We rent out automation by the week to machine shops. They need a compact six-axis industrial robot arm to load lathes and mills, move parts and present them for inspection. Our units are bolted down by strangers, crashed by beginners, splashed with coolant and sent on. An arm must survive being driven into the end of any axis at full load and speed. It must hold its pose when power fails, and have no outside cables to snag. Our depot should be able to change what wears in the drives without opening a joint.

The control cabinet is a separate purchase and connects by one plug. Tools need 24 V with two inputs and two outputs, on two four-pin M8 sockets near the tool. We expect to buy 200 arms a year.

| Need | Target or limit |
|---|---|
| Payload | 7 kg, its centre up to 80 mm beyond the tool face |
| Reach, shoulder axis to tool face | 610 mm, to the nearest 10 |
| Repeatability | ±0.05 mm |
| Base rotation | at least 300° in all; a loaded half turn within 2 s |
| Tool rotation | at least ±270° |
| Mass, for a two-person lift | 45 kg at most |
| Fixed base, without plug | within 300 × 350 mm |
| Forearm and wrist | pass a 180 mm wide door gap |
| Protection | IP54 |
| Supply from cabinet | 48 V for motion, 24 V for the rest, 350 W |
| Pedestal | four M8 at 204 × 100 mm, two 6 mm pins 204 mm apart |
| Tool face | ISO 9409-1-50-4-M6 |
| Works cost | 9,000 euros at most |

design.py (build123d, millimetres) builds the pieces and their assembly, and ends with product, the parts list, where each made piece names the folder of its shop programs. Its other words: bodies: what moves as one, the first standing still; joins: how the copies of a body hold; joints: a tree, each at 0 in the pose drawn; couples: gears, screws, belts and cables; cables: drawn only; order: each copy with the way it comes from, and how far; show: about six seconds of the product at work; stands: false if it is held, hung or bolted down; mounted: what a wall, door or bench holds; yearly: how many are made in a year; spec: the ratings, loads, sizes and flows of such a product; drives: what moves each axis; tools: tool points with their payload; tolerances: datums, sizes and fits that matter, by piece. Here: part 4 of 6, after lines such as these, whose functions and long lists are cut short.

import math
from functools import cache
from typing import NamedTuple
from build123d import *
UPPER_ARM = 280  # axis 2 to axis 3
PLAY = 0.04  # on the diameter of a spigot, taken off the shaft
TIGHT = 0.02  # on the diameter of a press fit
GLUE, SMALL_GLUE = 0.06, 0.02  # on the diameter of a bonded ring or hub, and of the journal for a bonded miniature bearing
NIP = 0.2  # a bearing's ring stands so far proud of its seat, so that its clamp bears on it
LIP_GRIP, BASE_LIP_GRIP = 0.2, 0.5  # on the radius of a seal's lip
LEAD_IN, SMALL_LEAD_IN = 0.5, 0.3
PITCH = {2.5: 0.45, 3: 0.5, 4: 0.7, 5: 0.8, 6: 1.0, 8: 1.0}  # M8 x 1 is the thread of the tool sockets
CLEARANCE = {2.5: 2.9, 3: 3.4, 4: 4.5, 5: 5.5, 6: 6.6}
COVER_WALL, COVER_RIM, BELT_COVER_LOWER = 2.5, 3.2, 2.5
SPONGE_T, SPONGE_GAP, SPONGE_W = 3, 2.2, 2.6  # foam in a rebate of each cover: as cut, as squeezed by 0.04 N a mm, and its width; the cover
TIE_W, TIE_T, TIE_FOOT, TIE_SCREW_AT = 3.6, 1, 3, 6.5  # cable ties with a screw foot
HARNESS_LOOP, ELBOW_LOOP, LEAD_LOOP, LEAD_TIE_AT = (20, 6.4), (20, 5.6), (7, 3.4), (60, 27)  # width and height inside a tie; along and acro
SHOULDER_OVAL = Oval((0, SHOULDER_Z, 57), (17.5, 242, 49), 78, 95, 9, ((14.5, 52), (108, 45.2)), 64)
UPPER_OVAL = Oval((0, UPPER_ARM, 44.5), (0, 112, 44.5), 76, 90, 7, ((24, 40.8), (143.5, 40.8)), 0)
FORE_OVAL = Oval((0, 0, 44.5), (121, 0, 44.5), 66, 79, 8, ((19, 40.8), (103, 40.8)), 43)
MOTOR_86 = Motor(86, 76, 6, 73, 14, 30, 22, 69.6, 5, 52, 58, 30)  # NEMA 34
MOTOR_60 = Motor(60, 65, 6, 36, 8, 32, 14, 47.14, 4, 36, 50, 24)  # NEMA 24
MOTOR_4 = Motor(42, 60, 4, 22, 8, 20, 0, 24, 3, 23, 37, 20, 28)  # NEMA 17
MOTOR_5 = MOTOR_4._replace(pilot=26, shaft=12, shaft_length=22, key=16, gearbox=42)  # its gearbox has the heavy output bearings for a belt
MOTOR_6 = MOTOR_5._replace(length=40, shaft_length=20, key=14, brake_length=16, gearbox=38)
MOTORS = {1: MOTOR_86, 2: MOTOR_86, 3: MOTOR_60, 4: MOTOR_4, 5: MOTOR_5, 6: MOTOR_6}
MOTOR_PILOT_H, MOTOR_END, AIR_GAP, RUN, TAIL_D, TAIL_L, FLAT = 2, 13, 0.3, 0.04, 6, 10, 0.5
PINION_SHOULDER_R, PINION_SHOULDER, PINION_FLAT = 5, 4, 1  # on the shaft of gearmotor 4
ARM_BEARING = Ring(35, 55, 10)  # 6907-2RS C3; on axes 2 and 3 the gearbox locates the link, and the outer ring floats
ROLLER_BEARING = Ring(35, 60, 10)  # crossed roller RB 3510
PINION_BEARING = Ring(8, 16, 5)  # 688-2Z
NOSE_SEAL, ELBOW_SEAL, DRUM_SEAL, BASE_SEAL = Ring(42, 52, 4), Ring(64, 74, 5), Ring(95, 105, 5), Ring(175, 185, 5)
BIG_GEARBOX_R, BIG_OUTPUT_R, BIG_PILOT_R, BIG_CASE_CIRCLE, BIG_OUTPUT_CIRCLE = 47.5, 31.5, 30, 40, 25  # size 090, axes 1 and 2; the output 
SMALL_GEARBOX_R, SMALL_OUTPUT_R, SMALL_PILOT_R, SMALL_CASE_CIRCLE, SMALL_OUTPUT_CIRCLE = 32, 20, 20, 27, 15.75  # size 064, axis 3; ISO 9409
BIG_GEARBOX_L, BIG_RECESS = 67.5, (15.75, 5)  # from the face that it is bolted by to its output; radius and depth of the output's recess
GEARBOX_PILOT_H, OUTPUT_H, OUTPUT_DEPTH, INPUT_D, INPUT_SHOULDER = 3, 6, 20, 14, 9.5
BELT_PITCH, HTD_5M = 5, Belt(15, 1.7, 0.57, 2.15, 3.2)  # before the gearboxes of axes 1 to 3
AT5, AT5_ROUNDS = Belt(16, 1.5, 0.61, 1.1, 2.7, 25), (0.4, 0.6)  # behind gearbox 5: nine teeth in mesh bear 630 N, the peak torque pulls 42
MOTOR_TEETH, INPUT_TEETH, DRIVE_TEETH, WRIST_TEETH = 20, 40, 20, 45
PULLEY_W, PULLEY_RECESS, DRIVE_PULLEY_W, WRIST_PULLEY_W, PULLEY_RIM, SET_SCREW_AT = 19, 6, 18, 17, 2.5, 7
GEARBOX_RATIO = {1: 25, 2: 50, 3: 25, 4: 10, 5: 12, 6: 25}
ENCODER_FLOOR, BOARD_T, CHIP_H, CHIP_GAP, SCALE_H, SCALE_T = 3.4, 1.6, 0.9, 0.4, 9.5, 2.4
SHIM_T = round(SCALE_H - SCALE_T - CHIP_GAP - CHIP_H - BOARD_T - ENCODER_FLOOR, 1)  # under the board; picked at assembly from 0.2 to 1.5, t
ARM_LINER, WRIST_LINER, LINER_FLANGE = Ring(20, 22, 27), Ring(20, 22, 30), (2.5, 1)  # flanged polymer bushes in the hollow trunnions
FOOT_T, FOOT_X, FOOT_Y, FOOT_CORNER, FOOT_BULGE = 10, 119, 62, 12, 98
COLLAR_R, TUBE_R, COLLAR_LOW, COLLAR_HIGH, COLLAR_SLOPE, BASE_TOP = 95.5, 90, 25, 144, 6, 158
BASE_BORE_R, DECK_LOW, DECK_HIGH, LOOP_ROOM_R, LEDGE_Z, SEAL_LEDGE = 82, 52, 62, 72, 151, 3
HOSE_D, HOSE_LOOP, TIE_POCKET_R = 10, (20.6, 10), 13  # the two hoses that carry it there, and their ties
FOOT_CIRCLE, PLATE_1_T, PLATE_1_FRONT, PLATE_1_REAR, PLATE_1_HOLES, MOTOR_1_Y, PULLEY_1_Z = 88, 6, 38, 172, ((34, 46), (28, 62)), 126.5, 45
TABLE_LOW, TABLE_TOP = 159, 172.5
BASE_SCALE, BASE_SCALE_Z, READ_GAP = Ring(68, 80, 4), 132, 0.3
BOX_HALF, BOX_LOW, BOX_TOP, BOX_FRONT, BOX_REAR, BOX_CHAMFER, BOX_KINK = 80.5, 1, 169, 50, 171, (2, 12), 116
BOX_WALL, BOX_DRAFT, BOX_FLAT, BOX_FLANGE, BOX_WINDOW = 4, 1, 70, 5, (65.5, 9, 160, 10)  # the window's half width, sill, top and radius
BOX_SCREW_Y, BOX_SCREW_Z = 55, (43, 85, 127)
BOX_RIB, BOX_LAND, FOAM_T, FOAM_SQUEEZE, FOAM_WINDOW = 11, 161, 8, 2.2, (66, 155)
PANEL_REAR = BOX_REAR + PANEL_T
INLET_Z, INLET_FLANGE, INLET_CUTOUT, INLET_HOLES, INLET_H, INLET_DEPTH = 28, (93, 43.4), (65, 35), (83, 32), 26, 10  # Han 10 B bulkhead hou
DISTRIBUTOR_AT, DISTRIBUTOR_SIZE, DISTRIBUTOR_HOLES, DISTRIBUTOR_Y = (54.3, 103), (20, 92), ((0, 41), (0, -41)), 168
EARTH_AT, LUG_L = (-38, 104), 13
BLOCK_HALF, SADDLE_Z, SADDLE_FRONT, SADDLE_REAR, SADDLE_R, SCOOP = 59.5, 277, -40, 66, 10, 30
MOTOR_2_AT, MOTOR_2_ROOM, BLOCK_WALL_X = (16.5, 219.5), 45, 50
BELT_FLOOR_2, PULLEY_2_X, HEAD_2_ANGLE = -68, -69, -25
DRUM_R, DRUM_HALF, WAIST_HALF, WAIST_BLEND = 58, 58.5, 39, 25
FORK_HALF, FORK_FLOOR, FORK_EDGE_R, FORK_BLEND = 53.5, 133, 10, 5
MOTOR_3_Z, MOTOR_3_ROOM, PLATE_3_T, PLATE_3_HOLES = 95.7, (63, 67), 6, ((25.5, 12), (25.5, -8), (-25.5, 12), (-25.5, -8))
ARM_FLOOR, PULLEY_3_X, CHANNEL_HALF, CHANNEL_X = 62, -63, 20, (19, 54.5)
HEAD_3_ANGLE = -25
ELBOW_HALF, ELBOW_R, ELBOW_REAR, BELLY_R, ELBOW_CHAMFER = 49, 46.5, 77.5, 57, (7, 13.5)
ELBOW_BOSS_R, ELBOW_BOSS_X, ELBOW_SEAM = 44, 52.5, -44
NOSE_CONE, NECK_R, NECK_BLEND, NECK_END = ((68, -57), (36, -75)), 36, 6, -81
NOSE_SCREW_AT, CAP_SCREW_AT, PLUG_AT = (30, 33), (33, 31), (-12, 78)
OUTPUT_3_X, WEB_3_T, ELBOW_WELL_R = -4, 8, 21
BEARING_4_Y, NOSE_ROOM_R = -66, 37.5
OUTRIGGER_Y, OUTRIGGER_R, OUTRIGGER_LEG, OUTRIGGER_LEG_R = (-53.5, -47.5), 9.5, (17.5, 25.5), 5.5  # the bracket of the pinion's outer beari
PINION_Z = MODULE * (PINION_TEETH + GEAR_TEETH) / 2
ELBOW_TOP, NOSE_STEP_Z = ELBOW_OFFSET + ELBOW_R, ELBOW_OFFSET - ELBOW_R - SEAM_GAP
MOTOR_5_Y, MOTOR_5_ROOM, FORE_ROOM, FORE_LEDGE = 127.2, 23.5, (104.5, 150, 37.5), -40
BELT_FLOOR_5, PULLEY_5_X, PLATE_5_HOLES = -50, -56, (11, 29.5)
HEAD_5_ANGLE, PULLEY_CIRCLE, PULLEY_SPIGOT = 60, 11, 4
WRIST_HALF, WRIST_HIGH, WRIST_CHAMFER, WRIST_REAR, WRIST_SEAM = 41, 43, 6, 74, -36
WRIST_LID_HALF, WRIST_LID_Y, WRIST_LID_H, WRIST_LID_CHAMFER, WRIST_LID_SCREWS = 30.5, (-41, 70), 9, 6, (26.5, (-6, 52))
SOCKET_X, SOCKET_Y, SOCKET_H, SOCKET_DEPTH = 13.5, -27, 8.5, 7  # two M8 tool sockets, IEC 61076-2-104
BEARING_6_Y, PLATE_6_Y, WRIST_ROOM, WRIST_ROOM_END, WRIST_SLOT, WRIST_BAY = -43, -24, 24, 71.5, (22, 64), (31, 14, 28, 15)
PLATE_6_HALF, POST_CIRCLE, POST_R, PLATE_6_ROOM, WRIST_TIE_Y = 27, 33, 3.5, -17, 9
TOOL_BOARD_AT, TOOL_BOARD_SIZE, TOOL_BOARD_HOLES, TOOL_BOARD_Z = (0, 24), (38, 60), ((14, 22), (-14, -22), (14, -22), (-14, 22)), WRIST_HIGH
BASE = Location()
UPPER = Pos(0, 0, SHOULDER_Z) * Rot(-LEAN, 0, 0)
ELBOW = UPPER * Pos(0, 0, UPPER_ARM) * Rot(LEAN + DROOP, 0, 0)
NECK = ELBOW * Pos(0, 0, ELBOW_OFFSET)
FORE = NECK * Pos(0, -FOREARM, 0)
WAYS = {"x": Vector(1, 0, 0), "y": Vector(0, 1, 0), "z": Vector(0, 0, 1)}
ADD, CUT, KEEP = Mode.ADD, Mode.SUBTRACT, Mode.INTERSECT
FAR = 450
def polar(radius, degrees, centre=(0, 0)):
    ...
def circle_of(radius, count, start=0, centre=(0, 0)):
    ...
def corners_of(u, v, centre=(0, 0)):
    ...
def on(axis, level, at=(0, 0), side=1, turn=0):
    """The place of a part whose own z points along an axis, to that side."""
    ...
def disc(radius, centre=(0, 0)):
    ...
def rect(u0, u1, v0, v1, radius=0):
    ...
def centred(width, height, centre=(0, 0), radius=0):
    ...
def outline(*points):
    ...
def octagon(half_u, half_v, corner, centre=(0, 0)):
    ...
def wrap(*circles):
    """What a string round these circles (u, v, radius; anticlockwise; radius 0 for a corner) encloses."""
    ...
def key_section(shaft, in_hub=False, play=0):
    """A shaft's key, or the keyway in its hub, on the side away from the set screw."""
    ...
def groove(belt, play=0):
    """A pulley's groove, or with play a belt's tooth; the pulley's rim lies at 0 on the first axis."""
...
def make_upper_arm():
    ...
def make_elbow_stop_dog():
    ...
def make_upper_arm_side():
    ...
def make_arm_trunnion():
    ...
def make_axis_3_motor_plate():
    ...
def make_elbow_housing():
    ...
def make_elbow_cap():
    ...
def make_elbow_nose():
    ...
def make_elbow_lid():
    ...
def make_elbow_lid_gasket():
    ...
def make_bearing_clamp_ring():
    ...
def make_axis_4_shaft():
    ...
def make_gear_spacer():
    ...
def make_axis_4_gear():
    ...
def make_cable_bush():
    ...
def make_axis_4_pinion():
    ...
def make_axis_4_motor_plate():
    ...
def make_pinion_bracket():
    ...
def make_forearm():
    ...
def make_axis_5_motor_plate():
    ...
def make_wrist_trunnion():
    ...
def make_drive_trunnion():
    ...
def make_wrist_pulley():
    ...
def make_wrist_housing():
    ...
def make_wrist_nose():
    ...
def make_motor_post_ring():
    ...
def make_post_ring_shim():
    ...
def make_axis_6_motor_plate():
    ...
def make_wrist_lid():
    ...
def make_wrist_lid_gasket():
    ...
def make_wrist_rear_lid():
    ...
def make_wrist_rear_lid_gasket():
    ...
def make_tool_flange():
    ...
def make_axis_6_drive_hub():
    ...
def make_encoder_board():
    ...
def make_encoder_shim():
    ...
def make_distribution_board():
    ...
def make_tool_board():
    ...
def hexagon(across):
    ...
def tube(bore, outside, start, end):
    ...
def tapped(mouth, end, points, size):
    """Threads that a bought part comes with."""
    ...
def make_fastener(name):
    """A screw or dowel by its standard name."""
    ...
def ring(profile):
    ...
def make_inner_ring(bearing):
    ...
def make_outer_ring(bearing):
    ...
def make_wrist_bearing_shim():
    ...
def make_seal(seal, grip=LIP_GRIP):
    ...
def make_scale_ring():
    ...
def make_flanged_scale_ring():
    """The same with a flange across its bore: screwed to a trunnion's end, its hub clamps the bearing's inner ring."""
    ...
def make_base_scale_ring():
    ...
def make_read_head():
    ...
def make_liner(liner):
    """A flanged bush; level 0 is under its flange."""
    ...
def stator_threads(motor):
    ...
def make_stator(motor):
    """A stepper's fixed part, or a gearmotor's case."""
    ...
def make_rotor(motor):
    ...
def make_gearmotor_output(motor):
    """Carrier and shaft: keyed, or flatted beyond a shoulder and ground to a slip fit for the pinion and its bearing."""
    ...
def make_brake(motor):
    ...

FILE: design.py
def make_brake_disc(motor):
    """No anvil reaches a gearmotor's rotor, so its hub slips onto the flat and takes retaining compound; a bare motor's is pressed on, against the shaft's other end."""
    bore = flatted(TAIL_D + GLUE, (TAIL_D + GLUE) / 2 - FLAT) if motor.gearbox else flatted(TAIL_D - TIGHT, TAIL_D / 2 - FLAT)
    with BuildPart() as lining:
        slab("z", 2, TAIL_L - 2, disc(motor.brake / 2 - 7.5) - bore)
    return lining.part


class Gearbox(NamedTuple):
    """A flange gearbox; level 0 is the face that it is bolted by, and its output lies at its length."""

    radius: float
    pilot: float
    case_circle: float
    case_screw: float
    output: float
    output_circle: float
    output_screw: float
    length: float
    recess: tuple = ()  # in the output: radius, depth
    shoulder: float = INPUT_SHOULDER  # of the input shaft

    @property
    def input_end(self):
        return -self.shoulder - PULLEY_W + PULLEY_RECESS + 0.5


GEARBOX_2 = Gearbox(BIG_GEARBOX_R, BIG_PILOT_R, BIG_CASE_CIRCLE, 5, BIG_OUTPUT_R, BIG_OUTPUT_CIRCLE, 6, BIG_GEARBOX_L, BIG_RECESS)
GEARBOX_1 = GEARBOX_2._replace(shoulder=DECK_HIGH - PULLEY_1_Z)
GEARBOX_3 = Gearbox(SMALL_GEARBOX_R, SMALL_PILOT_R, SMALL_CASE_CIRCLE, 4, SMALL_OUTPUT_R, SMALL_OUTPUT_CIRCLE, 5, FORK_HALF + OUTPUT_3_X)


def case_threads(box):
    return tapped(0, 12, circle_of(box.case_circle, 8), box.case_screw)


def output_threads(box):
    return tapped(box.length, box.length - 12, circle_of(box.output_circle, 8, 22.5), box.output_screw)


def input_threads(box):
    return tapped(box.input_end, box.input_end + 13, [(0, 0)], INPUT_SCREW.size)


def input_section(box, gap=0):
    shaft = (INPUT_D + 3) / 2 + gap
    return [(shaft, 14 - gap), (shaft + 4, 14 - gap), (shaft + 4, 20 + gap), (shaft, 20 + gap), (shaft, box.length - OUTPUT_DEPTH - AIR_GAP + gap)]


def output_section(box, gap=0):
    start, radius = box.length - OUTPUT_DEPTH, box.output - PLAY / 2 + gap
    return [(radius + 4, start - gap), (radius + 4, start + 6 + gap), (radius, start + 6 + gap)]


def make_gearbox_case(box):
    inner, outer, pilot, top = input_section(box, RUN), output_section(box, RUN), box.pilot - PLAY / 2, box.length - OUTPUT_H
    skin = [(pilot, -GEARBOX_PILOT_H), (pilot, 0), (box.radius, 0), (box.radius, top - 1), (box.radius - 1, top)]
    with BuildPart() as case:
        turned("z", [(inner[0][0], -GEARBOX_PILOT_H), *skin, (outer[-1][0], top), *outer[::-1], (inner[0][0], outer[0][1]), *inner[-2::-1]])
        drill(*case_threads(box))
    return case.part


def make_gearbox_output(box):
    section = output_section(box)
    with BuildPart() as output:
        turned("z", [(0, section[0][1]), *section, (section[-1][0], box.length - LEAD_IN), (section[-1][0] - LEAD_IN, box.length), (0, box.length)])
        if box.recess:
            seat("z", box.length, box.length - box.recess[1], box.recess[0])
        drill(*output_threads(box))
    return output.part


def make_gearbox_input(box):
    section = input_section(box)
    (shaft, top), end = section[-1], box.input_end
    with BuildPart() as part:
        turned("z", [(0, end), (INPUT_D / 2, end), (INPUT_D / 2, -box.shoulder), (shaft, -box.shoulder), *section, (0, top)])
        slab("z", end + 1, -box.shoulder - 1, key_section(INPUT_D))
        drill(*input_threads(box))
    return part.part


def pulley_thread(teeth, bore, belt=HTD_5M):
    radius = pulley_radius(teeth, belt)
    return [Hole(Vector(radius, 0, SET_SCREW_AT), -WAYS["x"], 4, radius - bore / 2 + 0.7, True, 4, radius - bore / 2 + 0.7)]


def make_pulley(teeth, bore, width=PULLEY_W, belt=HTD_5M, washer=False, flanged=False):
    """A stock pulley, bored to size and keyed; a set screw holds it endwise, or an end washer in a recess."""
    rim = (width - belt.width - 1) / 2
    with BuildPart() as pulley:
        slab("z", 0, width, toothed(teeth, belt))
        for start in (0, width - rim) if flanged else ():
            slab("z", start, start + rim, disc(pulley_radius(teeth, belt) + PULLEY_RIM))
        slab("z", 0, width, disc(bore / 2), CUT)
        slab("z", 0, width, key_section(bore, in_hub=True), CUT)
        if washer:
            slab("z", width - PULLEY_RECESS, width, disc(bore), CUT)
        else:
            drill(*pulley_thread(teeth, bore, belt))
    return pulley.part


def make_belt(large, small, distance, belt=HTD_5M):
    """A toothed belt round two pulleys."""
    first, second = pulley_radius(large, belt), pulley_radius(small, belt)
    tilt, span = math.degrees(math.asin((first - second) / distance)), math.sqrt(distance**2 - (first - second) ** 2)
    steps = range(3 * BELT_PITCH, int(span) - 2 * BELT_PITCH, BELT_PITCH)
    teeth = [Rot(0, 0, side * (90 - tilt)) * Pos(first, -side * along) * groove(belt, 0.1) for along in steps for side in (1, -1)]
    with BuildPart() as loop:
        slab("z", 0, belt.width, wrap((0, 0, first + belt.back), (distance, 0, second + belt.back)) - (wrap((0, 0, first), (distance, 0, second)) - teeth))
    return loop.part


def make_end_washer():
    return ring(tube(CLEARANCE[5] / 2, 10, 0, 2))


def make_hard_pin(size, extractor=0):
    """A hardened dowel; with a thread in its first end where it must be drawn out again."""
    with BuildPart() as pin:
        add(make_fastener(f"ISO2338 {size.d}x{size.length}"))
        if extractor:
            drill(*tapped(0, 2 * extractor, [(0, 0)], extractor))
    return pin.part


def make_buffer(stop):
    length, width, thickness = stop.buffer
    back = stop.degrees((length - width) / 2)
    with BuildPart() as pad:
        if stop.slider:
            slab("z", 0, thickness, stop.channel(0, 0, width))
        else:  # it is cut square where the pin meets it
            slab("z", 0, thickness, disc(width / 2, polar(stop.radius, -back)))
            turned("z", tube(stop.radius - width / 2, stop.radius + width / 2, 0, thickness), arc=back + stop.degrees(length / 2), start=-back)
    return pad.part


def make_cable_tie(loop):
    half, top = loop[0] / 2, TIE_FOOT + loop[1]
    with BuildPart() as tie:  # strap and foot are one moulding
        slab("z", 0, TIE_FOOT, rect(-TIE_W / 2, TIE_SCREW_AT + 4.5, -4.5, 4.5))
        slab("x", -TIE_W / 2, TIE_W / 2, rect(-half - TIE_T, half + TIE_T, TIE_FOOT - TIE_T, top + TIE_T, TIE_T) - rect(-half, half, TIE_FOOT, top))
        tie_screws(Tie("z", 0, 1, (0, 0), 0)).clear()
    return tie.part


def make_wrist_tie():
    inner, outer = (wrap((0, 0, MOTOR_6.frame / 2 + grow), (0, MOTOR_6.frame / 2 + 3.2, 4.2 + grow)) for grow in (0, TIE_T))
    with BuildPart() as tie:  # round the axis 6 gearbox and the three cables on it
        slab("y", WRIST_TIE_Y - TIE_W / 2, WRIST_TIE_Y + TIE_W / 2, outer - inner)
    return tie.part


def make_box_seal():
    """Foam tape, stuck on the base and the foot round the window; the walls and the land of the rear box squeeze it."""
    (half, low), edge, top = FOAM_WINDOW, BOX_HALF - BOX_WALL + FOAM_SQUEEZE, BOX_LAND + FOAM_SQUEEZE
    with BuildPart() as tape:
        turned("z", [(0, FOOT_T), *base_skin(FOAM_T), (COLLAR_R + FOAM_T, top), (0, top)])
        slab("z", 0, FOOT_T + FOAM_T, foot_outline(FOAM_T))
        turned("z", [(0, FOOT_T), *base_skin(), (COLLAR_R, BASE_TOP), (COLLAR_R + 2, TABLE_LOW), (COLLAR_R + 2, TABLE_TOP), (0, TABLE_TOP)], mode=CUT)
        slab("z", 0, FOOT_T, foot_outline(), CUT)
        box_loft(BOX_SCREW_Y - 2, BOX_REAR, BOX_WALL - FOAM_SQUEEZE, FOAM_SQUEEZE, KEEP)
        slab("y", 0, FAR, octagon(edge + 0.5, top + 0.5, 3), KEEP)
        slab("y", 0, FAR, rect(-half, half, FOOT_T, low), CUT)
        slab("z", low, BASE_TOP + 0.2, disc(MOTOR_86.brake / 2 + 0.2, (0, MOTOR_1_Y)), CUT)
        for side, z in ((side, z) for side in (1, -1) for z in BOX_SCREW_Z):
            slab("y", 0, FAR, outline(*((side * x, z + way * (BOX_RIB / 2 - less)) for way in (1, -1) for x, less in ((BOX_FLAT - 1, 1.5), (edge, 0))[::way])), CUT)
    return tape.part


def make_inlet():
    with BuildPart() as inlet:  # Han 10 B bulkhead housing with its flange gasket and three modules of 17 pins, DIN EN 175301-801
        slab("z", 0, INLET_SCREWS.grip, centred(*INLET_FLANGE, radius=4))
        slab("z", 0, INLET_H, centred(73, INLET_FLANGE[1], radius=5))
        slab("z", -INLET_DEPTH, 0, centred(INLET_CUTOUT[0] - 7, INLET_CUTOUT[1] - 2, radius=2))
        slab("z", INLET_H - 14, INLET_H, centred(66, 36, radius=3), CUT)
        for module, column in ((module, column) for module in (-14.7, 0, 14.7) for column in (-1, 0, 1)):
            rows = 5 + abs(column)
            for row in range(rows):
                slab("z", INLET_H - 14, INLET_H - 5, disc(0.8, (module + 4 * column, 4.6 * (row - (rows - 1) / 2))))
        holes("z", INLET_SCREWS.grip, 0, corners_of(INLET_HOLES[0] / 2, INLET_HOLES[1] / 2), CLEARANCE[4])
    return inlet.part


def make_earth_lug():
    with BuildPart() as lug:
        slab("z", 0, EARTH_SCREW.grip, disc(4) + rect(0, LUG_L, -2, 2) - disc(2.15))
        slab("z", 0, 4, rect(LUG_L - 6, LUG_L, -2, 2))
    return lug.part


def make_tool_socket():
    with BuildPart() as socket:  # M8, IEC 61076-2-104
        slab("z", 0, 3, hexagon(11))
        turned("z", [(0, -SOCKET_DEPTH), (4, -SOCKET_DEPTH), (4, 0), (5, 0), (5, SOCKET_H - 0.5), (4.5, SOCKET_H), (3.6, SOCKET_H), (3.6, 4), (2.6, 4), (2.6, SOCKET_H - 1), (0, SOCKET_H - 1)])
        holes("z", SOCKET_H - 1, 3, circle_of(1.6, 4, 45), 1)
    return socket.part


# ================================================================ where the drives and bearings stand
def on_tail(place, motor):
    return place * Pos(0, 0, -motor.length - motor.gearbox) * Rot(180, 0, 0)


def set_screw(pulley_place, bore):
    """A set screw of 5 mm whose tip stands on the shaft."""
    return pulley_place * on("x", bore / 2 + 5, (0, SET_SCREW_AT))


def cover_face(oval, frame):
    return frame * on("x", oval.top - COVER_WALL, along_oval(oval, oval.guide), 1, heading_of(oval))


GEARBOX_1_AT = on("z", DECK_HIGH)
GEARBOX_2_AT = on("x", -BLOCK_HALF, AXIS_2, 1, BELT_2_HEADING)
GEARBOX_3_AT = UPPER * on("x", -FORK_HALF, AXIS_3)
MOTOR_AT = {
    1: on("z", DECK_LOW, (0, MOTOR_1_Y), -1, 180),
    2: on("x", -BLOCK_HALF, MOTOR_2_AT, -1, -90),
    3: UPPER * on("x", PLATE_3_T - FORK_HALF, (0, MOTOR_3_Z), -1),
    4: NECK * on("y", MOTOR_4_Y, (0, PINION_Z), -1, 180),
    5: FORE * on("x", BELT_FLOOR_5, (MOTOR_5_Y, 0), -1, 180),
    6: FORE * on("y", PLATE_6_Y, side=-1),
}
BRAKE_AT = {axis: on_tail(place, MOTORS[axis]) for axis, place in MOTOR_AT.items()}
MOTOR_PULLEY_AT = {axis: MOTOR_AT[axis] * Pos(0, 0, gap) for axis, gap in ((1, DECK_LOW - PULLEY_1_Z), (2, -BLOCK_HALF - PULLEY_2_X), (3, PLATE_3_T - FORK_HALF - PULLEY_3_X), (5, BELT_FLOOR_5 - PULLEY_5_X - (DRIVE_PULLEY_W - AT5.width) / 2))}
INPUT_PULLEY_AT = {1: on("z", PULLEY_1_Z, side=-1), 2: on("x", PULLEY_2_X, AXIS_2, -1, BELT_2_HEADING), 3: UPPER * on("x", PULLEY_3_X, AXIS_3, -1)}
BELT_EDGE = (PULLEY_W - HTD_5M.width) / 2
BELT_2_DISTANCE, BELT_3_DISTANCE = math.dist(AXIS_2, MOTOR_2_AT), UPPER_ARM - MOTOR_3_Z
TRUNNION_AT = {2: UPPER * on("x", DRUM_HALF), 3: ELBOW * on("x", ELBOW_BOSS_X)}
WRIST_TRUNNION_AT = [FORE * on("x", side * WRIST_HALF, side=side) for side in (1, -1)]
BEARING_AT = [on("x", BEARING_2_X, AXIS_2, -1), UPPER * on("x", BEARING_3_X, AXIS_3, -1), FORE * on("x", BEARING_5_X, side=-1), FORE * on("x", -BEARING_5_X)]
ENCODER_AT = {  # level 0 on the face of the joint's bearing that the scale ring stands on
    2: on("x", BEARING_2_X, AXIS_2, 1, HEAD_2_ANGLE),
    3: UPPER * on("x", BEARING_3_X, AXIS_3, 1, HEAD_3_ANGLE),
    4: NECK * on("y", BEARING_4_Y),
    5: FORE * on("x", BEARING_5_X, turn=HEAD_5_ANGLE),
    6: FORE * on("y", BEARING_6_Y, turn=90),
}
SCALE_AT = {2: TRUNNION_AT[2] * Pos(0, 0, BEARING_2_X - DRUM_HALF), 3: TRUNNION_AT[3] * Pos(0, 0, BEARING_3_X - ELBOW_BOSS_X), 5: WRIST_TRUNNION_AT[0] * Pos(0, 0, BEARING_5_X - WRIST_HALF)}
PINION_AT = MOTOR_AT[4] * Rot(0, 0, -90)
FRAMES = {"Base": BASE, "Turntable": BASE, "Shoulder": BASE, "Upper arm": UPPER, "Elbow": ELBOW, "Forearm": FORE}
OUTRIGGER_AT = MOTOR_AT[4] * Pos(0, 0, MOTOR_4_Y - OUTRIGGER_Y[1])
CORNER_SCREW_AT = [FORE * Plane(at, z_dir=-way).location for at, way, grip in corner_screw_seats()]
UNDER_HEAD = Pos(0, 0, -ROLLER_BEARING.width)

FASTENERS = {  # the body that carries each set, its standard name, and its places
    "Foot screw": ("base", FOOT_SCREWS, BASE),
    "Foot dowel": ("base", FOOT_DOWELS, BASE),
    "Gearbox 1 screw": ("base", GEARBOX_1_SCREWS, BASE),
    "Output 1 screw": ("shoulder", OUTPUT_1_SCREWS, BASE),
    "Plate 1 screw": ("base", PLATE_1_SCREWS, BASE),
    "Motor 1 screw": ("base", MOTOR_1_SCREWS, BASE),
    "Brake 1 screw": ("base", brake_screws(MOTOR_86), BRAKE_AT[1]),
    "Input 1 screw": ("input 1", INPUT_SCREW, INPUT_PULLEY_AT[1]),
    "Guard screw": ("base", GUARD_SCREWS, BASE),
    "Read head screw": ("base", READ_HEAD_SCREWS, BASE),
    "Bracket screw": ("base", BRACKET_SCREWS, BASE),
    "Loop guide screw": ("base", SHELF_SCREWS, BASE),

    "Base tie screw": ("base", TIE_SCREWS["Base"], BASE),
    "Turntable tie screw": ("shoulder", TIE_SCREWS["Turntable"], BASE),
    "Earth screw": ("base", EARTH_SCREW, BASE),
    "Right box screw": ("base", BOX_SCREWS, BASE),
    "Left box screw": ("base", BOX_SCREWS.mirrored(), BASE),
    "Rear panel screw": ("base", PANEL_SCREWS, BASE),
    "Inlet screw": ("base", INLET_SCREWS, BASE),
    "Distribution board screw": ("base", DISTRIBUTOR_SCREWS, BASE),
    "Block screw": ("shoulder", BLOCK_SCREWS, BASE),
    "Block dowel": ("shoulder", BLOCK_DOWELS, BASE),
    "Belt cheek screw": ("shoulder", CHEEK_SCREWS.mirrored(), BASE),
    "Belt cheek roof screw": ("shoulder", ROOF_SCREWS.mirrored(), BASE),
    "Belt cheek dowel": ("shoulder", CHEEK_DOWELS.mirrored(), BASE),
    "Cable cheek screw": ("shoulder", CHEEK_SCREWS, BASE),
    "Cable cheek roof screw": ("shoulder", ROOF_SCREWS, BASE),
    "Cable cheek foot screw": ("shoulder", CHEEK_FOOT_SCREWS, BASE),
    "Cable cheek dowel": ("shoulder", CHEEK_DOWELS, BASE),
    "Motor 2 screw": ("shoulder", MOTOR_2_SCREWS, BASE),
    "Motor 2 foot screw": ("shoulder", MOTOR_2_FOOT_SCREWS, BASE),
    "Brake 2 screw": ("shoulder", brake_screws(MOTOR_86), BRAKE_AT[2]),
    "Gearbox 2 screw": ("shoulder", GEARBOX_2_SCREWS, BASE),
    "Input 2 screw": ("input 2", INPUT_SCREW, INPUT_PULLEY_AT[2]),
    "Encoder 2 screw": ("shoulder", HEAD_2_SCREWS, BASE),
    "Shoulder belt cover screw": ("shoulder", cover_screws(SHOULDER_OVAL).mirrored(), BASE),
    "Shoulder cable cover screw": ("shoulder", cover_screws(SHOULDER_OVAL), BASE),
    "Shoulder guide screw": ("shoulder", guide_screws(SHOULDER_OVAL), BASE),
    "Shoulder post screw": ("shoulder", post_screws(SHOULDER_OVAL), BASE),
    "Shoulder tie screw": ("shoulder", TIE_SCREWS["Shoulder"], BASE),
    "Output 2 screw": ("upper arm", OUTPUT_2_SCREWS, UPPER),
    "Drum screw": ("upper arm", DRUM_SCREWS, UPPER),
    "Crosspiece screw": ("upper arm", CROSSPIECE_SCREWS, UPPER),
    "Arm dowel": ("upper arm", ARM_DOWELS, UPPER),
    "Stop dog screw": ("upper arm", DOG_SCREWS, UPPER),
    "Trunnion 2 screw": ("upper arm", TRUNNION_SCREWS, TRUNNION_AT[2]),
    "Scale 2 screw": ("upper arm", SCALE_SCREWS, SCALE_AT[2]),
    "Motor 3 screw": ("upper arm", MOTOR_3_SCREWS, MOTOR_AT[3]),
    "Plate 3 screw": ("upper arm", PLATE_3_SCREWS, UPPER),
    "Brake 3 screw": ("upper arm", brake_screws(MOTOR_60), BRAKE_AT[3]),
    "Gearbox 3 screw": ("upper arm", GEARBOX_3_SCREWS, UPPER),
    "Input 3 screw": ("input 3", INPUT_SCREW, INPUT_PULLEY_AT[3]),
    "Encoder 3 screw": ("upper arm", HEAD_3_SCREWS, UPPER),
    "Upper arm belt cover screw": ("upper arm", cover_screws(UPPER_OVAL).mirrored(), UPPER),
    "Upper arm cable cover screw": ("upper arm", cover_screws(UPPER_OVAL), UPPER),
    "Upper arm guide screw": ("upper arm", guide_screws(UPPER_OVAL), UPPER),
    "Upper arm post screw": ("upper arm", post_screws(UPPER_OVAL), UPPER),
    "Upper arm tie screw": ("upper arm", TIE_SCREWS["Upper arm"], UPPER),
    "Output 3 screw": ("elbow", OUTPUT_3_SCREWS, ELBOW),
    "Trunnion 3 screw": ("elbow", TRUNNION_SCREWS, TRUNNION_AT[3]),
    "Scale 3 screw": ("elbow", SCALE_SCREWS, SCALE_AT[3]),
    "Elbow nose screw": ("elbow", NOSE_SCREWS, NECK),
    "Elbow nose dowel": ("elbow", NOSE_DOWELS, NECK),
    "Elbow cap screw": ("elbow", CAP_SCREWS, ELBOW),
    "Elbow lid screw": ("elbow", ELBOW_LID_SET, ELBOW),
    "Clamp 4 screw": ("elbow", CLAMP_SCREWS, ENCODER_AT[4]),
    "Encoder 4 screw": ("elbow", CLAMP_HEAD_SCREWS, ENCODER_AT[4]),
    "Motor 4 screw": ("elbow", MOTOR_4_SCREWS, MOTOR_AT[4]),
    "Brake 4 screw": ("elbow", brake_screws(MOTOR_4), BRAKE_AT[4]),
    "Plate 4 screw": ("elbow", PLATE_4_SCREWS, NECK),
    "Pinion bracket screw": ("elbow", OUTRIGGER_SCREWS, NECK),
    "Elbow tie screw": ("elbow", TIE_SCREWS["Elbow"], ELBOW),
    "Gear screw": ("forearm", GEAR_SCREWS, NECK),
    "Gear dowel": ("forearm", GEAR_DOWEL, NECK),
    "Upper hub screw": ("forearm", HUB_SCREWS, FORE),
    "Lower hub screw": ("forearm", HUB_SCREWS.mirrored(), FORE),
    "Corner screw": ("forearm", CORNER_SCREW, *CORNER_SCREW_AT),
    "Motor 5 screw": ("forearm", GEARMOTOR_SCREWS, MOTOR_AT[5]),
    "Brake 5 screw": ("forearm", brake_screws(MOTOR_5), BRAKE_AT[5]),
    "Plate 5 screw": ("forearm", PLATE_5_SCREWS, FORE),
    "Encoder 5 screw": ("forearm", HEAD_5_SCREWS, FORE),
    "Forearm belt cover screw": ("forearm", cover_screws(FORE_OVAL).mirrored(), FORE),
    "Forearm cable cover screw": ("forearm", cover_screws(FORE_OVAL), FORE),
    "Forearm guide screw": ("forearm", guide_screws(FORE_OVAL), FORE),
    "Forearm post screw": ("forearm", post_screws(FORE_OVAL), FORE),
    "Forearm tie screw": ("forearm", TIE_SCREWS["Forearm"], FORE),
    "Wrist trunnion screw": ("wrist", WRIST_TRUNNION_SCREWS, WRIST_TRUNNION_AT[0]),
    "Scale 5 screw": ("wrist", SCALE_SCREWS, SCALE_AT[5]),
    "Drive trunnion screw": ("wrist", WRIST_TRUNNION_SCREWS, WRIST_TRUNNION_AT[1]),
    "Wrist pulley screw": ("wrist", PULLEY_SCREWS, FORE),
    "Wrist pulley dowel": ("wrist", PULLEY_DOWEL, FORE),
    "Wrist nose screw": ("wrist", WRIST_NOSE_SCREWS, FORE),
    "Wrist nose dowel": ("wrist", WRIST_NOSE_DOWELS, FORE),
    "Motor 6 screw": ("wrist", GEARMOTOR_SCREWS, MOTOR_AT[6]),
    "Brake 6 screw": ("wrist", brake_screws(MOTOR_6), BRAKE_AT[6]),
    "Plate 6 screw": ("wrist", PLATE_6_SCREWS, FORE),
    "Clamp 6 screw": ("wrist", CLAMP_SCREWS, ENCODER_AT[6]),
    "Encoder 6 screw": ("wrist", CLAMP_HEAD_SCREWS, ENCODER_AT[6]),
    "Wrist lid screw": ("wrist", WRIST_LID_SET, FORE),
    "Wrist rear lid screw": ("wrist", REAR_LID_SET, FORE),
    "Tool board screw": ("wrist", TOOL_BOARD_SCREWS, FORE),
    "Flange screw": ("flange", FLANGE_SCREW, FORE),
    "Flange dowel": ("flange", HUB_6_DOWELS, FORE),
}


def places_of(name):
    body, kind, *frames = FASTENERS[name]
    return kind.places(*frames)


def fitted(name):
    return [place * make_fastener(FASTENERS[name][1].name) for place in places_of(name)]


if __name__ == "__main__":
    encoder_board, encoder_shim, scale_ring, flanged_scale_ring = make_encoder_board(), make_encoder_shim(), make_scale_ring(), make_flanged_scale_ring()
    cable_guide, trunnion, hose_tie = make_cable_guide(), make_arm_trunnion(), make_cable_tie(HOSE_LOOP)
    shoulder_gasket, upper_arm_gasket, forearm_gasket = make_shoulder_gasket(), make_upper_arm_gasket(), make_forearm_gasket()
    stator_86, rotor_86, brake_86, disc_86 = make_stator(MOTOR_86), make_rotor(MOTOR_86), make_brake(MOTOR_86), make_brake_disc(MOTOR_86)
    brake_42, disc_42 = make_brake(MOTOR_4), make_brake_disc(MOTOR_4)
    motor_pulley, input_pulley, end_washer = make_pulley(MOTOR_TEETH, MOTOR_86.shaft), make_pulley(INPUT_TEETH, INPUT_D, washer=True, flanged=True), make_end_washer()
    arm_inner, arm_outer, roller_inner, roller_outer = make_inner_ring(ARM_BEARING), make_outer_ring(ARM_BEARING), make_inner_ring(ROLLER_BEARING), make_outer_ring(ROLLER_BEARING)
    nose_seal, tool_socket = make_seal(NOSE_SEAL), make_tool_socket()
    cable_tie, lead_tie, arm_liner, grub = make_cable_tie(HARNESS_LOOP), make_cable_tie(LEAD_LOOP), make_liner(ARM_LINER), make_fastener("ISO4026 M4x5")
    buffers = {axis: make_buffer(stop) for axis, stop in STOPS.items()}

    assembly = Compound(children=[
        BASE * make_base_housing(),  # Base housing-1
        BASE * make_foot_plate(),  # Foot plate-1
        BASE * make_rear_box(),  # Rear box-1
        BASE * make_rear_panel(),  # Rear panel-1
        on("y", BOX_REAR + SPONGE_GAP, side=-1) * make_rear_panel_gasket(),  # Rear panel gasket-1
        BASE * make_loop_guide(),  # Loop guide-1
        BASE * make_axis_1_motor_plate(),  # Axis 1 motor plate-1
        BASE * make_turntable(),  # Turntable-1
        BASE * make_belt_guard(),  # Belt guard-1
        BASE * make_read_head_bracket(),  # Read head bracket-1
        BASE * STOPS[1].place * make_base_stop_slider(),  # Base stop slider-1
        BASE * make_shoulder_block(),  # Shoulder block-1
        BASE * make_shoulder_belt_cheek(),  # Shoulder belt cheek-1
        BASE * make_shoulder_cable_cheek(),  # Shoulder cable cheek-1
        BASE * make_shoulder_belt_cover(),  # Shoulder belt cover-1
        BASE * make_shoulder_cable_cover(),  # Shoulder cable cover-1
        UPPER * make_upper_arm(),  # Upper arm-1
        UPPER * make_upper_arm_side(),  # Upper arm side-1
        UPPER * make_elbow_stop_dog(),  # Elbow stop dog-1
        UPPER * make_upper_arm_belt_cover(),  # Upper arm belt cover-1
        UPPER * make_upper_arm_cable_cover(),  # Upper arm cable cover-1
        MOTOR_AT[3] * make_axis_3_motor_plate(),  # Axis 3 motor plate-1
        *[place * trunnion for place in TRUNNION_AT.values()],  # Arm trunnion
        ELBOW * make_elbow_housing(),  # Elbow housing-1
        ELBOW * make_elbow_cap(),  # Elbow cap-1
        ELBOW * make_elbow_lid(),  # Elbow lid-1
        ELBOW * Pos(0, 0, ELBOW_TOP) * make_elbow_lid_gasket(),  # Elbow lid gasket-1
        NECK * make_elbow_nose(),  # Elbow nose-1
        NECK * make_axis_4_motor_plate(),  # Axis 4 motor plate-1
        NECK * make_axis_4_shaft(),  # Axis 4 shaft-1
        NECK * make_cable_bush(),  # Cable bush-1
        NECK * make_axis_4_gear(),  # Axis 4 gear-1
        NECK * make_gear_spacer(),  # Gear spacer-1
        PINION_AT * Pos(0, 0, PINION_SHOULDER) * make_axis_4_pinion(),  # Axis 4 pinion-1
        NECK * make_pinion_bracket(),  # Pinion bracket-1
        FORE * STOPS[4].place * make_forearm_stop_slider(),  # Forearm stop slider-1
        FORE * make_forearm(),  # Forearm-1
        FORE * make_forearm_belt_cover(),  # Forearm belt cover-1
        FORE * make_forearm_cable_cover(),  # Forearm cable cover-1
        FORE * make_axis_5_motor_plate(),  # Axis 5 motor plate-1
        FORE * make_wrist_pulley(),  # Wrist pulley-1
        WRIST_TRUNNION_AT[0] * make_wrist_trunnion(),  # Wrist trunnion-1
        WRIST_TRUNNION_AT[1] * make_drive_trunnion(),  # Drive trunnion-1
        FORE * make_wrist_housing(),  # Wrist housing-1
        FORE * make_wrist_nose(),  # Wrist nose-1
        FORE * make_wrist_lid(),  # Wrist lid-1
        FORE * Pos(0, 0, WRIST_HIGH) * make_wrist_lid_gasket(),  # Wrist lid gasket-1
        FORE * make_wrist_rear_lid(),  # Wrist rear lid-1
        FORE * on("y", WRIST_REAR) * make_wrist_rear_lid_gasket(),  # Wrist rear lid gasket-1
        FORE * make_axis_6_motor_plate(),  # Axis 6 motor plate-1
        FORE * make_axis_6_drive_hub(),  # Axis 6 drive hub-1
        FORE * make_tool_flange(),  # Tool flange-1
        ENCODER_AT[4] * make_bearing_clamp_ring(),  # Bearing clamp ring-1
        ENCODER_AT[6] * make_motor_post_ring(),  # Motor post ring-1
        ENCODER_AT[6] * Pos(0, 0, -NIP) * make_post_ring_shim(),  # Post ring shim-1
        *[BASE * on("x", level) * shoulder_gasket for level in (-SHOULDER_OVAL.face - SPONGE_T, SHOULDER_OVAL.face)],  # Shoulder gasket
        *[UPPER * on("x", level) * upper_arm_gasket for level in (-UPPER_OVAL.face - SPONGE_T, UPPER_OVAL.face)],  # Upper arm gasket
        *[FORE * on("x", level) * forearm_gasket for level in (-FORE_OVAL.face - SPONGE_T, FORE_OVAL.face)],  # Forearm gasket
        *[cover_face(oval, FRAMES[link]) * cable_guide for link, oval in CHEEKS.items()],  # Cable guide
        *[place * Pos(0, 0, ENCODER_FLOOR) * encoder_shim for place in ENCODER_AT.values()],  # Encoder shim
        *[place * Pos(0, 0, ENCODER_FLOOR + SHIM_T) * encoder_board for place in ENCODER_AT.values()],  # Encoder board
        on("y", DISTRIBUTOR_Y, DISTRIBUTOR_AT, -1) * make_distribution_board(),  # Distribution board-1
        FORE * on("z", TOOL_BOARD_Z, TOOL_BOARD_AT, -1) * make_tool_board(),  # Tool board-1
        *[MOTOR_AT[axis] * stator_86 for axis in (1, 2)],  # Stator 86
        *[MOTOR_AT[axis] * rotor_86 for axis in (1, 2)],  # Rotor 86
        *[BRAKE_AT[axis] * brake_86 for axis in (1, 2)],  # Brake 58
        *[BRAKE_AT[axis] * disc_86 for axis in (1, 2)],  # Brake disc 58
        MOTOR_AT[3] * make_stator(MOTOR_60),  # Stator 60-1
        MOTOR_AT[3] * make_rotor(MOTOR_60),  # Rotor 60-1
        BRAKE_AT[3] * make_brake(MOTOR_60),  # Brake 50-1
        BRAKE_AT[3] * make_brake_disc(MOTOR_60),  # Brake disc 50-1
        MOTOR_AT[4] * make_stator(MOTOR_4),  # Gearmotor case-1
        MOTOR_AT[4] * make_rotor(MOTOR_4),  # Gearmotor rotor-1
        PINION_AT * make_gearmotor_output(MOTOR_4),  # Gearmotor output-1
        MOTOR_AT[5] * make_stator(MOTOR_5),  # Wrist gearmotor case-1
        MOTOR_AT[5] * make_rotor(MOTOR_5),  # Wrist gearmotor rotor-1
        MOTOR_AT[5] * make_gearmotor_output(MOTOR_5),  # Keyed gearmotor output-1
        *[BRAKE_AT[axis] * brake_42 for axis in (4, 5)],  # Brake 37
        *[BRAKE_AT[axis] * disc_42 for axis in (4, 5)],  # Brake disc 37
        MOTOR_AT[6] * make_stator(MOTOR_6),  # Flange gearmotor case-1
        MOTOR_AT[6] * make_rotor(MOTOR_6),  # Flange gearmotor rotor-1
        MOTOR_AT[6] * Rot(0, 0, -90) * make_gearmotor_output(MOTOR_6),  # Flange gearmotor output-1
        BRAKE_AT[6] * make_brake(MOTOR_6),  # Flange brake-1
        BRAKE_AT[6] * make_brake_disc(MOTOR_6),  # Flange brake disc-1
        GEARBOX_1_AT * make_gearbox_case(GEARBOX_1),  # Base gearbox case-1
        GEARBOX_1_AT * make_gearbox_output(GEARBOX_1),  # Base gearbox output-1
        GEARBOX_1_AT * make_gearbox_input(GEARBOX_1),  # Base gearbox input-1
        GEARBOX_2_AT * make_gearbox_case(GEARBOX_2),  # Shoulder gearbox case-1
        GEARBOX_2_AT * make_gearbox_output(GEARBOX_2),  # Shoulder gearbox output-1
        GEARBOX_2_AT * make_gearbox_input(GEARBOX_2),  # Shoulder gearbox input-1
        GEARBOX_3_AT * make_gearbox_case(GEARBOX_3),  # Elbow gearbox case-1
        GEARBOX_3_AT * make_gearbox_output(GEARBOX_3),  # Elbow gearbox output-1
        GEARBOX_3_AT * make_gearbox_input(GEARBOX_3),  # Elbow gearbox input-1
        *[MOTOR_PULLEY_AT[axis] * motor_pulley for axis in (1, 2)],  # Motor pulley
        MOTOR_PULLEY_AT[3] * make_pulley(MOTOR_TEETH, MOTOR_60.shaft),  # Elbow motor pulley-1
        MOTOR_PULLEY_AT[5] * make_pulley(DRIVE_TEETH, MOTOR_5.shaft, DRIVE_PULLEY_W, AT5, flanged=True),  # Wrist motor pulley-1
        *[place * input_pulley for place in INPUT_PULLEY_AT.values()],  # Input pulley
        *[place * Pos(0, 0, PULLEY_W - PULLEY_RECESS) * end_washer for place in INPUT_PULLEY_AT.values()],  # End washer
        *[set_screw(place, MOTORS[axis].shaft) * grub for axis, place in MOTOR_PULLEY_AT.items()],  # Pulley set screw
        on("z", PULLEY_1_Z - BELT_EDGE, side=-1, turn=90) * make_belt(INPUT_TEETH, MOTOR_TEETH, MOTOR_1_Y),  # Base belt-1
        on("x", PULLEY_2_X - BELT_EDGE, AXIS_2, -1, BELT_2_HEADING) * make_belt(INPUT_TEETH, MOTOR_TEETH, BELT_2_DISTANCE),  # Shoulder belt-1
        UPPER * on("x", PULLEY_3_X - BELT_EDGE, AXIS_3, -1, -90) * make_belt(INPUT_TEETH, MOTOR_TEETH, BELT_3_DISTANCE),  # Elbow belt-1
        FORE * on("x", PULLEY_5_X, side=-1) * make_belt(WRIST_TEETH, DRIVE_TEETH, MOTOR_5_Y, AT5),  # Wrist belt-1
        OUTRIGGER_AT * make_inner_ring(PINION_BEARING),  # Pinion bearing inner ring-1
        OUTRIGGER_AT * make_outer_ring(PINION_BEARING),  # Pinion bearing outer ring-1
        *[place * arm_inner for place in BEARING_AT],  # Ball bearing inner ring
        *[place * arm_outer for place in BEARING_AT],  # Ball bearing outer ring
        FORE * on("x", LIP_5_X[-1], side=-1) * make_wrist_bearing_shim(),  # Wrist bearing shim-1
        *[ENCODER_AT[axis] * UNDER_HEAD * roller_inner for axis in (4, 6)],  # Roller bearing inner ring
        *[ENCODER_AT[axis] * UNDER_HEAD * roller_outer for axis in (4, 6)],  # Roller bearing outer ring
        on("z", BASE_TOP - LEAD_IN - BASE_SEAL.width) * make_seal(BASE_SEAL, BASE_LIP_GRIP),  # Base seal-1

        UPPER * on("x", LEAD_IN - DRUM_HALF) * make_seal(DRUM_SEAL),  # Drum seal-1
        ELBOW * on("x", LEAD_IN - ELBOW_BOSS_X) * make_seal(ELBOW_SEAL),  # Elbow seal-1
        *[frame * on("y", front) * nose_seal for frame, front in ((NECK, NECK_END + LEAD_IN), (FORE, SEAL_6_Y))],  # Nose seal
        on("z", BASE_SCALE_Z) * make_base_scale_ring(),  # Base scale ring-1
        BASE * make_read_head(),  # Read head-1
        *[ENCODER_AT[axis] * scale_ring for axis in (4, 6)],  # Scale ring
        *[place * flanged_scale_ring for place in SCALE_AT.values()],  # Flanged scale ring
        UPPER * STOPS[2].place * make_hard_pin(STOPS[2]),  # Shoulder stop pin-1
        FORE * STOPS[5].place * make_hard_pin(STOPS[5], extractor=3),  # Wrist stop pin-1
        FORE * on("z", FORE_OVAL.first[2], HUB_DOWEL.points[0], -1) * make_hard_pin(HUB_DOWEL, extractor=3),  # Hub dowel-1
        *[place * buffers[1] for place in STOPS[1].buffer_places(BASE)],  # Base buffer
        *[place * buffers[2] for place in STOPS[2].buffer_places(BASE)],  # Shoulder buffer
        *[place * buffers[3] for place in STOPS[3].buffer_places(ELBOW)],  # Elbow buffer
        *[place * buffers[4] for place in STOPS[4].buffer_places(FORE)],  # Forearm buffer
        *[place * buffers[5] for place in STOPS[5].buffer_places(FORE)],  # Wrist buffer
        *[SCALE_AT[axis] * Pos(0, 0, SCALE_H) * arm_liner for axis in (2, 3)],  # Arm liner
        SCALE_AT[5] * Pos(0, 0, SCALE_H) * make_liner(WRIST_LINER),  # Wrist liner-1
        *[BASE * HARNESS_TIES[link].place * hose_tie for link in ("Base", "Turntable")],  # Hose tie
        *[FRAMES[link] * HARNESS_TIES[link].place * cable_tie for link in CHEEKS],  # Cable tie
        ELBOW * HARNESS_TIES["Elbow"].place * make_cable_tie(ELBOW_LOOP),  # Elbow tie-1
        *[FRAMES[link] * tie.place * lead_tie for link, tie in LEAD_TIES.items()],  # Lead tie
        FORE * make_wrist_tie(),  # Wrist tie-1
        BASE * make_box_seal(),  # Box seal-1
        ELBOW * on("x", -ELBOW_HALF, PLUG_AT, -1) * make_fastener("ISO4026 M6x8"),  # Blanking plug-1
        on("y", PANEL_REAR, (0, INLET_Z)) * make_inlet(),  # Inlet-1
        on("z", PLATE_1_Z, EARTH_AT, -1, 90) * make_earth_lug(),  # Earth lug-1
        *[FORE * Pos(side * SOCKET_X, SOCKET_Y, WRIST_HIGH + WRIST_LID_H) * tool_socket for side in (1, -1)],  # Tool socket
        *fitted("Foot screw"),  # Foot screw
        *fitted("Foot dowel"),  # Foot dowel
        *fitted("Gearbox 1 screw"),  # Gearbox 1 screw
        *fitted("Output 1 screw"),  # Output 1 screw
        *fitted("Plate 1 screw"),  # Plate 1 screw
        *fitted("Motor 1 screw"),  # Motor 1 screw
        *fitted("Brake 1 screw"),  # Brake 1 screw
        *fitted("Input 1 screw"),  # Input 1 screw
        *fitted("Guard screw"),  # Guard screw
        *fitted("Read head screw"),  # Read head screw
        *fitted("Bracket screw"),  # Bracket screw
        *fitted("Loop guide screw"),  # Loop guide screw
        *fitted("Base tie screw"),  # Base tie screw
        *fitted("Turntable tie screw"),  # Turntable tie screw
        *fitted("Earth screw"),  # Earth screw
        *fitted("Right box screw"),  # Right box screw
        *fitted("Left box screw"),  # Left box screw
        *fitted("Rear panel screw"),  # Rear panel screw
        *fitted("Inlet screw"),  # Inlet screw
        *fitted("Distribution board screw"),  # Distribution board screw
        *fitted("Block screw"),  # Block screw
        *fitted("Block dowel"),  # Block dowel
        *fitted("Belt cheek screw"),  # Belt cheek screw
        *fitted("Belt cheek roof screw"),  # Belt cheek roof screw
        *fitted("Belt cheek dowel"),  # Belt cheek dowel
        *fitted("Cable cheek screw"),  # Cable cheek screw
        *fitted("Cable cheek roof screw"),  # Cable cheek roof screw
        *fitted("Cable cheek foot screw"),  # Cable cheek foot screw
        *fitted("Cable cheek dowel"),  # Cable cheek dowel
        *fitted("Motor 2 screw"),  # Motor 2 screw
        *fitted("Motor 2 foot screw"),  # Motor 2 foot screw
        *fitted("Brake 2 screw"),  # Brake 2 screw
        *fitted("Gearbox 2 screw"),  # Gearbox 2 screw
        *fitted("Input 2 screw"),  # Input 2 screw
        *fitted("Encoder 2 screw"),  # Encoder 2 screw
        *fitted("Shoulder belt cover screw"),  # Shoulder belt cover screw
        *fitted("Shoulder cable cover screw"),  # Shoulder cable cover screw
        *fitted("Shoulder guide screw"),  # Shoulder guide screw
        *fitted("Shoulder post screw"),  # Shoulder post screw
        *fitted("Shoulder tie screw"),  # Shoulder tie screw
        *fitted("Output 2 screw"),  # Output 2 screw
        *fitted("Drum screw"),  # Drum screw
        *fitted("Crosspiece screw"),  # Crosspiece screw
        *fitted("Arm dowel"),  # Arm dowel
        *fitted("Stop dog screw"),  # Stop dog screw
        *fitted("Trunnion 2 screw"),  # Trunnion 2 screw
        *fitted("Scale 2 screw"),  # Scale 2 screw
        *fitted("Motor 3 screw"),  # Motor 3 screw
        *fitted("Plate 3 screw"),  # Plate 3 screw
        *fitted("Brake 3 screw"),  # Brake 3 screw
        *fitted("Gearbox 3 screw"),  # Gearbox 3 screw
        *fitted("Input 3 screw"),  # Input 3 screw
        *fitted("Encoder 3 screw"),  # Encoder 3 screw
        *fitted("Upper arm belt cover screw"),  # Upper arm belt cover screw
        *fitted("Upper arm cable cover screw"),  # Upper arm cable cover screw
        *fitted("Upper arm guide screw"),  # Upper arm guide screw
        *fitted("Upper arm post screw"),  # Upper arm post screw
        *fitted("Upper arm tie screw"),  # Upper arm tie screw
        *fitted("Output 3 screw"),  # Output 3 screw
        *fitted("Trunnion 3 screw"),  # Trunnion 3 screw
        *fitted("Scale 3 screw"),  # Scale 3 screw
        *fitted("Elbow nose screw"),  # Elbow nose screw
        *fitted("Elbow nose dowel"),  # Elbow nose dowel
        *fitted("Elbow cap screw"),  # Elbow cap screw
        *fitted("Elbow lid screw"),  # Elbow lid screw
        *fitted("Clamp 4 screw"),  # Clamp 4 screw
        *fitted("Encoder 4 screw"),  # Encoder 4 screw
        *fitted("Motor 4 screw"),  # Motor 4 screw
        *fitted("Brake 4 screw"),  # Brake 4 screw
        *fitted("Plate 4 screw"),  # Plate 4 screw
        *fitted("Pinion bracket screw"),  # Pinion bracket screw
        *fitted("Elbow tie screw"),  # Elbow tie screw
        *fitted("Gear screw"),  # Gear screw
        *fitted("Gear dowel"),  # Gear dowel
        *fitted("Upper hub screw"),  # Upper hub screw
        *fitted("Lower hub screw"),  # Lower hub screw
        *fitted("Corner screw"),  # Corner screw
        *fitted("Motor 5 screw"),  # Motor 5 screw
        *fitted("Brake 5 screw"),  # Brake 5 screw
        *fitted("Plate 5 screw"),  # Plate 5 screw
        *fitted("Encoder 5 screw"),  # Encoder 5 screw
        *fitted("Forearm belt cover screw"),  # Forearm belt cover screw
        *fitted("Forearm cable cover screw"),  # Forearm cable cover screw
        *fitted("Forearm guide screw"),  # Forearm guide screw
        *fitted("Forearm post screw"),  # Forearm post screw
        *fitted("Forearm tie screw"),  # Forearm tie screw
        *fitted("Wrist trunnion screw"),  # Wrist trunnion screw
        *fitted("Scale 5 screw"),  # Scale 5 screw
        *fitted("Drive trunnion screw"),  # Drive trunnion screw
        *fitted("Wrist pulley screw"),  # Wrist pulley screw
        *fitted("Wrist pulley dowel"),  # Wrist pulley dowel
        *fitted("Wrist nose screw"),  # Wrist nose screw
        *fitted("Wrist nose dowel"),  # Wrist nose dowel
        *fitted("Motor 6 screw"),  # Motor 6 screw
        *fitted("Brake 6 screw"),  # Brake 6 screw
        *fitted("Plate 6 screw"),  # Plate 6 screw
        *fitted("Clamp 6 screw"),  # Clamp 6 screw
        *fitted("Encoder 6 screw"),  # Encoder 6 screw
        *fitted("Wrist lid screw"),  # Wrist lid screw
        *fitted("Wrist rear lid screw"),  # Wrist rear lid screw
        *fitted("Tool board screw"),  # Tool board screw
        *fitted("Flange screw"),  # Flange screw
        *fitted("Flange dowel"),  # Flange dowel
    ])


# ================================================================ product
def xyz(vector):
    return [round(value, 3) for value in vector]


def at(frame, *point):
    return xyz((frame * Pos(*point)).position)


def toward(frame, *way):
    return [round(value, 6) for value in ((frame * Pos(*way)).position - frame.position).normalized()]


def copies(name, *numbers):
    return [f"{name}-{k}" for k in numbers or range(1, len(places_of(name)) + 1)]


def made(name, material, finish):
    return name, {"folder": name.lower().replace(" ", "_"), "material": material, "finish": finish}


def bought(name, what, grams, finish="steel", material="steel", threads=()):
    listed = [{"male": False, "d": h.thread, "pitch": PITCH[h.thread], "from": xyz(h.at), "to": xyz(h.at + h.way * h.thread_depth)} for h in threads]
    return name, {"bought": what, "grams": grams, "finish": finish, "material": material, **({"threads": listed} if listed else {})}


ALUMINIUM, STEEL, DARK, TURQUOISE = "aluminium 6061-T6", "alloy steel 42CrMo4", "#38393b paint", "#2aa5ad paint"
STEPPER_86, STEPPER_60 = "stepper motor NEMA 34, 86 x 76, 48 V 5.6 A, 4.5 N m, rear shaft", "stepper motor NEMA 24, 60 x 65, 48 V 4.2 A, 2.1 N m, rear shaft"
GEARMOTOR, WRIST_GEARMOTOR, FLANGE_GEARMOTOR = (
    f"stepper motor NEMA 17, 42 x {MOTORS[axis].length}, 48 V 2 A, {torque} N m, with planetary gearbox {GEARBOX_RATIO[axis]}:1, shaft {MOTORS[axis].shaft}{more}"
    for axis, torque, more in ((4, 0.85, ""), (5, 0.85, " for 700 N radial"), (6, 0.48, "")))
BRAKE_58, BRAKE_50, BRAKE_37, FLANGE_BRAKE = (f"spring-applied brake 24 V {watts} W, {torque} N m" for watts, torque in ((11, 3), (8, 2), (6, 0.7), (5, 0.5)))
BASE_GEARBOX, SHOULDER_GEARBOX, ELBOW_GEARBOX = (
    f"planetary gearbox {GEARBOX_RATIO[axis]}:1, flange output, size {size}" for axis, size in ((1, "090 on taper roller bearings for 360 N m of tilt"), (2, "090"), (3, "064")))
BALL_BEARING, CROSSED_ROLLER, SMALL_BEARING = "sealed ball bearing 6907-2RS C3, 35 x 55 x 10", "crossed roller bearing RB 3510, 35 x 60 x 10", "shielded ball bearing 688-2Z C3, 8 x 16 x 5"
STOPPED = dict(zip(STOPS, ("Base", "Shoulder", "Elbow", "Forearm", "Wrist")))
LINKS = ["Base housing", "Foot plate", "Turntable", "Shoulder block", "Shoulder belt cheek", "Shoulder cable cheek", "Upper arm", "Upper arm side", "Elbow housing", "Elbow cap", "Elbow nose", "Elbow lid",
         "Forearm", "Wrist housing", "Wrist nose", "Wrist lid", "Wrist rear lid"]

PIECES = dict([
    *(made(name, ALUMINIUM, DARK) for name in LINKS),
    made("Rear box", "aluminium A356", DARK),
    *(made(f"{link} {side} cover", "PA12", TURQUOISE) for link in ("Shoulder", "Upper arm", "Forearm") for side in ("belt", "cable")),
    *(made(f"{link} gasket", "foam", "black rubber") for link in CHEEKS),  # silicone foam that gives a quarter under 15 kPa, as is the rear panel's; a firmer one would lift a cover's ends
    *(made(f"{link} lid gasket", "foam", "black rubber") for link in ("Elbow", "Wrist", "Wrist rear")),  # closed-cell silicone foam that gives a quarter under 60 kPa
    *(made(name, ALUMINIUM, "aluminium") for name in ["Bearing clamp ring", "Motor post ring", "Pinion bracket", "Read head bracket", "Wrist pulley", "Cable guide", *(f"Axis {axis} motor plate" for axis in (1, 3, 4, 5, 6))]),
    *(made(name, STEEL, "blackened steel") for name in ("Arm trunnion", "Wrist trunnion", "Drive trunnion", "Axis 4 shaft", "Axis 6 drive hub", "Tool flange", "Gear spacer", "Base stop slider", "Forearm stop slider")),
    *(made(name, "case-hardening steel 16MnCr5", "steel") for name in ("Axis 4 gear", "Axis 4 pinion")),
    made("Cable bush", "acetal (POM)", "white plastic"),
    made("Belt guard", "PA12", "white plastic"),
    *(made(name, "FR4", "green") for name in ("Encoder board", "Distribution board", "Tool board")),
    made("Rear panel", ALUMINIUM, DARK),
    made("Rear panel gasket", "foam", "black rubber"),
    made("Loop guide", "PA12", "white plastic"),
    made("Encoder shim", "PET", "white plastic"),
    made("Elbow stop dog", STEEL, "blackened steel"),
    made("Post ring shim", "stainless steel 304", "steel"),
    bought("Stator 86", STEPPER_86, 1550, "black paint", threads=stator_threads(MOTOR_86)),
    bought("Rotor 86", STEPPER_86, 550),
    bought("Stator 60", STEPPER_60, 760, "black paint", threads=stator_threads(MOTOR_60)),
    bought("Rotor 60", STEPPER_60, 240),
    bought("Gearmotor case", GEARMOTOR, 560, "black paint", threads=stator_threads(MOTOR_4)),
    bought("Gearmotor rotor", GEARMOTOR, 115),
    bought("Gearmotor output", GEARMOTOR, 60),
    bought("Wrist gearmotor case", WRIST_GEARMOTOR, 640, "black paint", threads=stator_threads(MOTOR_5)),
    bought("Wrist gearmotor rotor", WRIST_GEARMOTOR, 115),
    bought("Keyed gearmotor output", WRIST_GEARMOTOR, 130),
    bought("Flange gearmotor case", FLANGE_GEARMOTOR, 450, "black paint", threads=stator_threads(MOTOR_6)),
    bought("Flange gearmotor rotor", FLANGE_GEARMOTOR, 60),
    bought("Flange gearmotor output", FLANGE_GEARMOTOR, 110),
    *(bought(f"{part} {size}", what, grams, "zinc steel") for size, what, masses in ((58, BRAKE_58, (400, 30)), (50, BRAKE_50, (240, 20)), (37, BRAKE_37, (120, 8))) for part, grams in zip(("Brake", "Brake disc"), masses)),
    bought("Flange brake", FLANGE_BRAKE, 95, "zinc steel"),
    bought("Flange brake disc", FLANGE_BRAKE, 8, "zinc steel"),
    bought("Base gearbox case", BASE_GEARBOX, 2100, threads=case_threads(GEARBOX_1)),
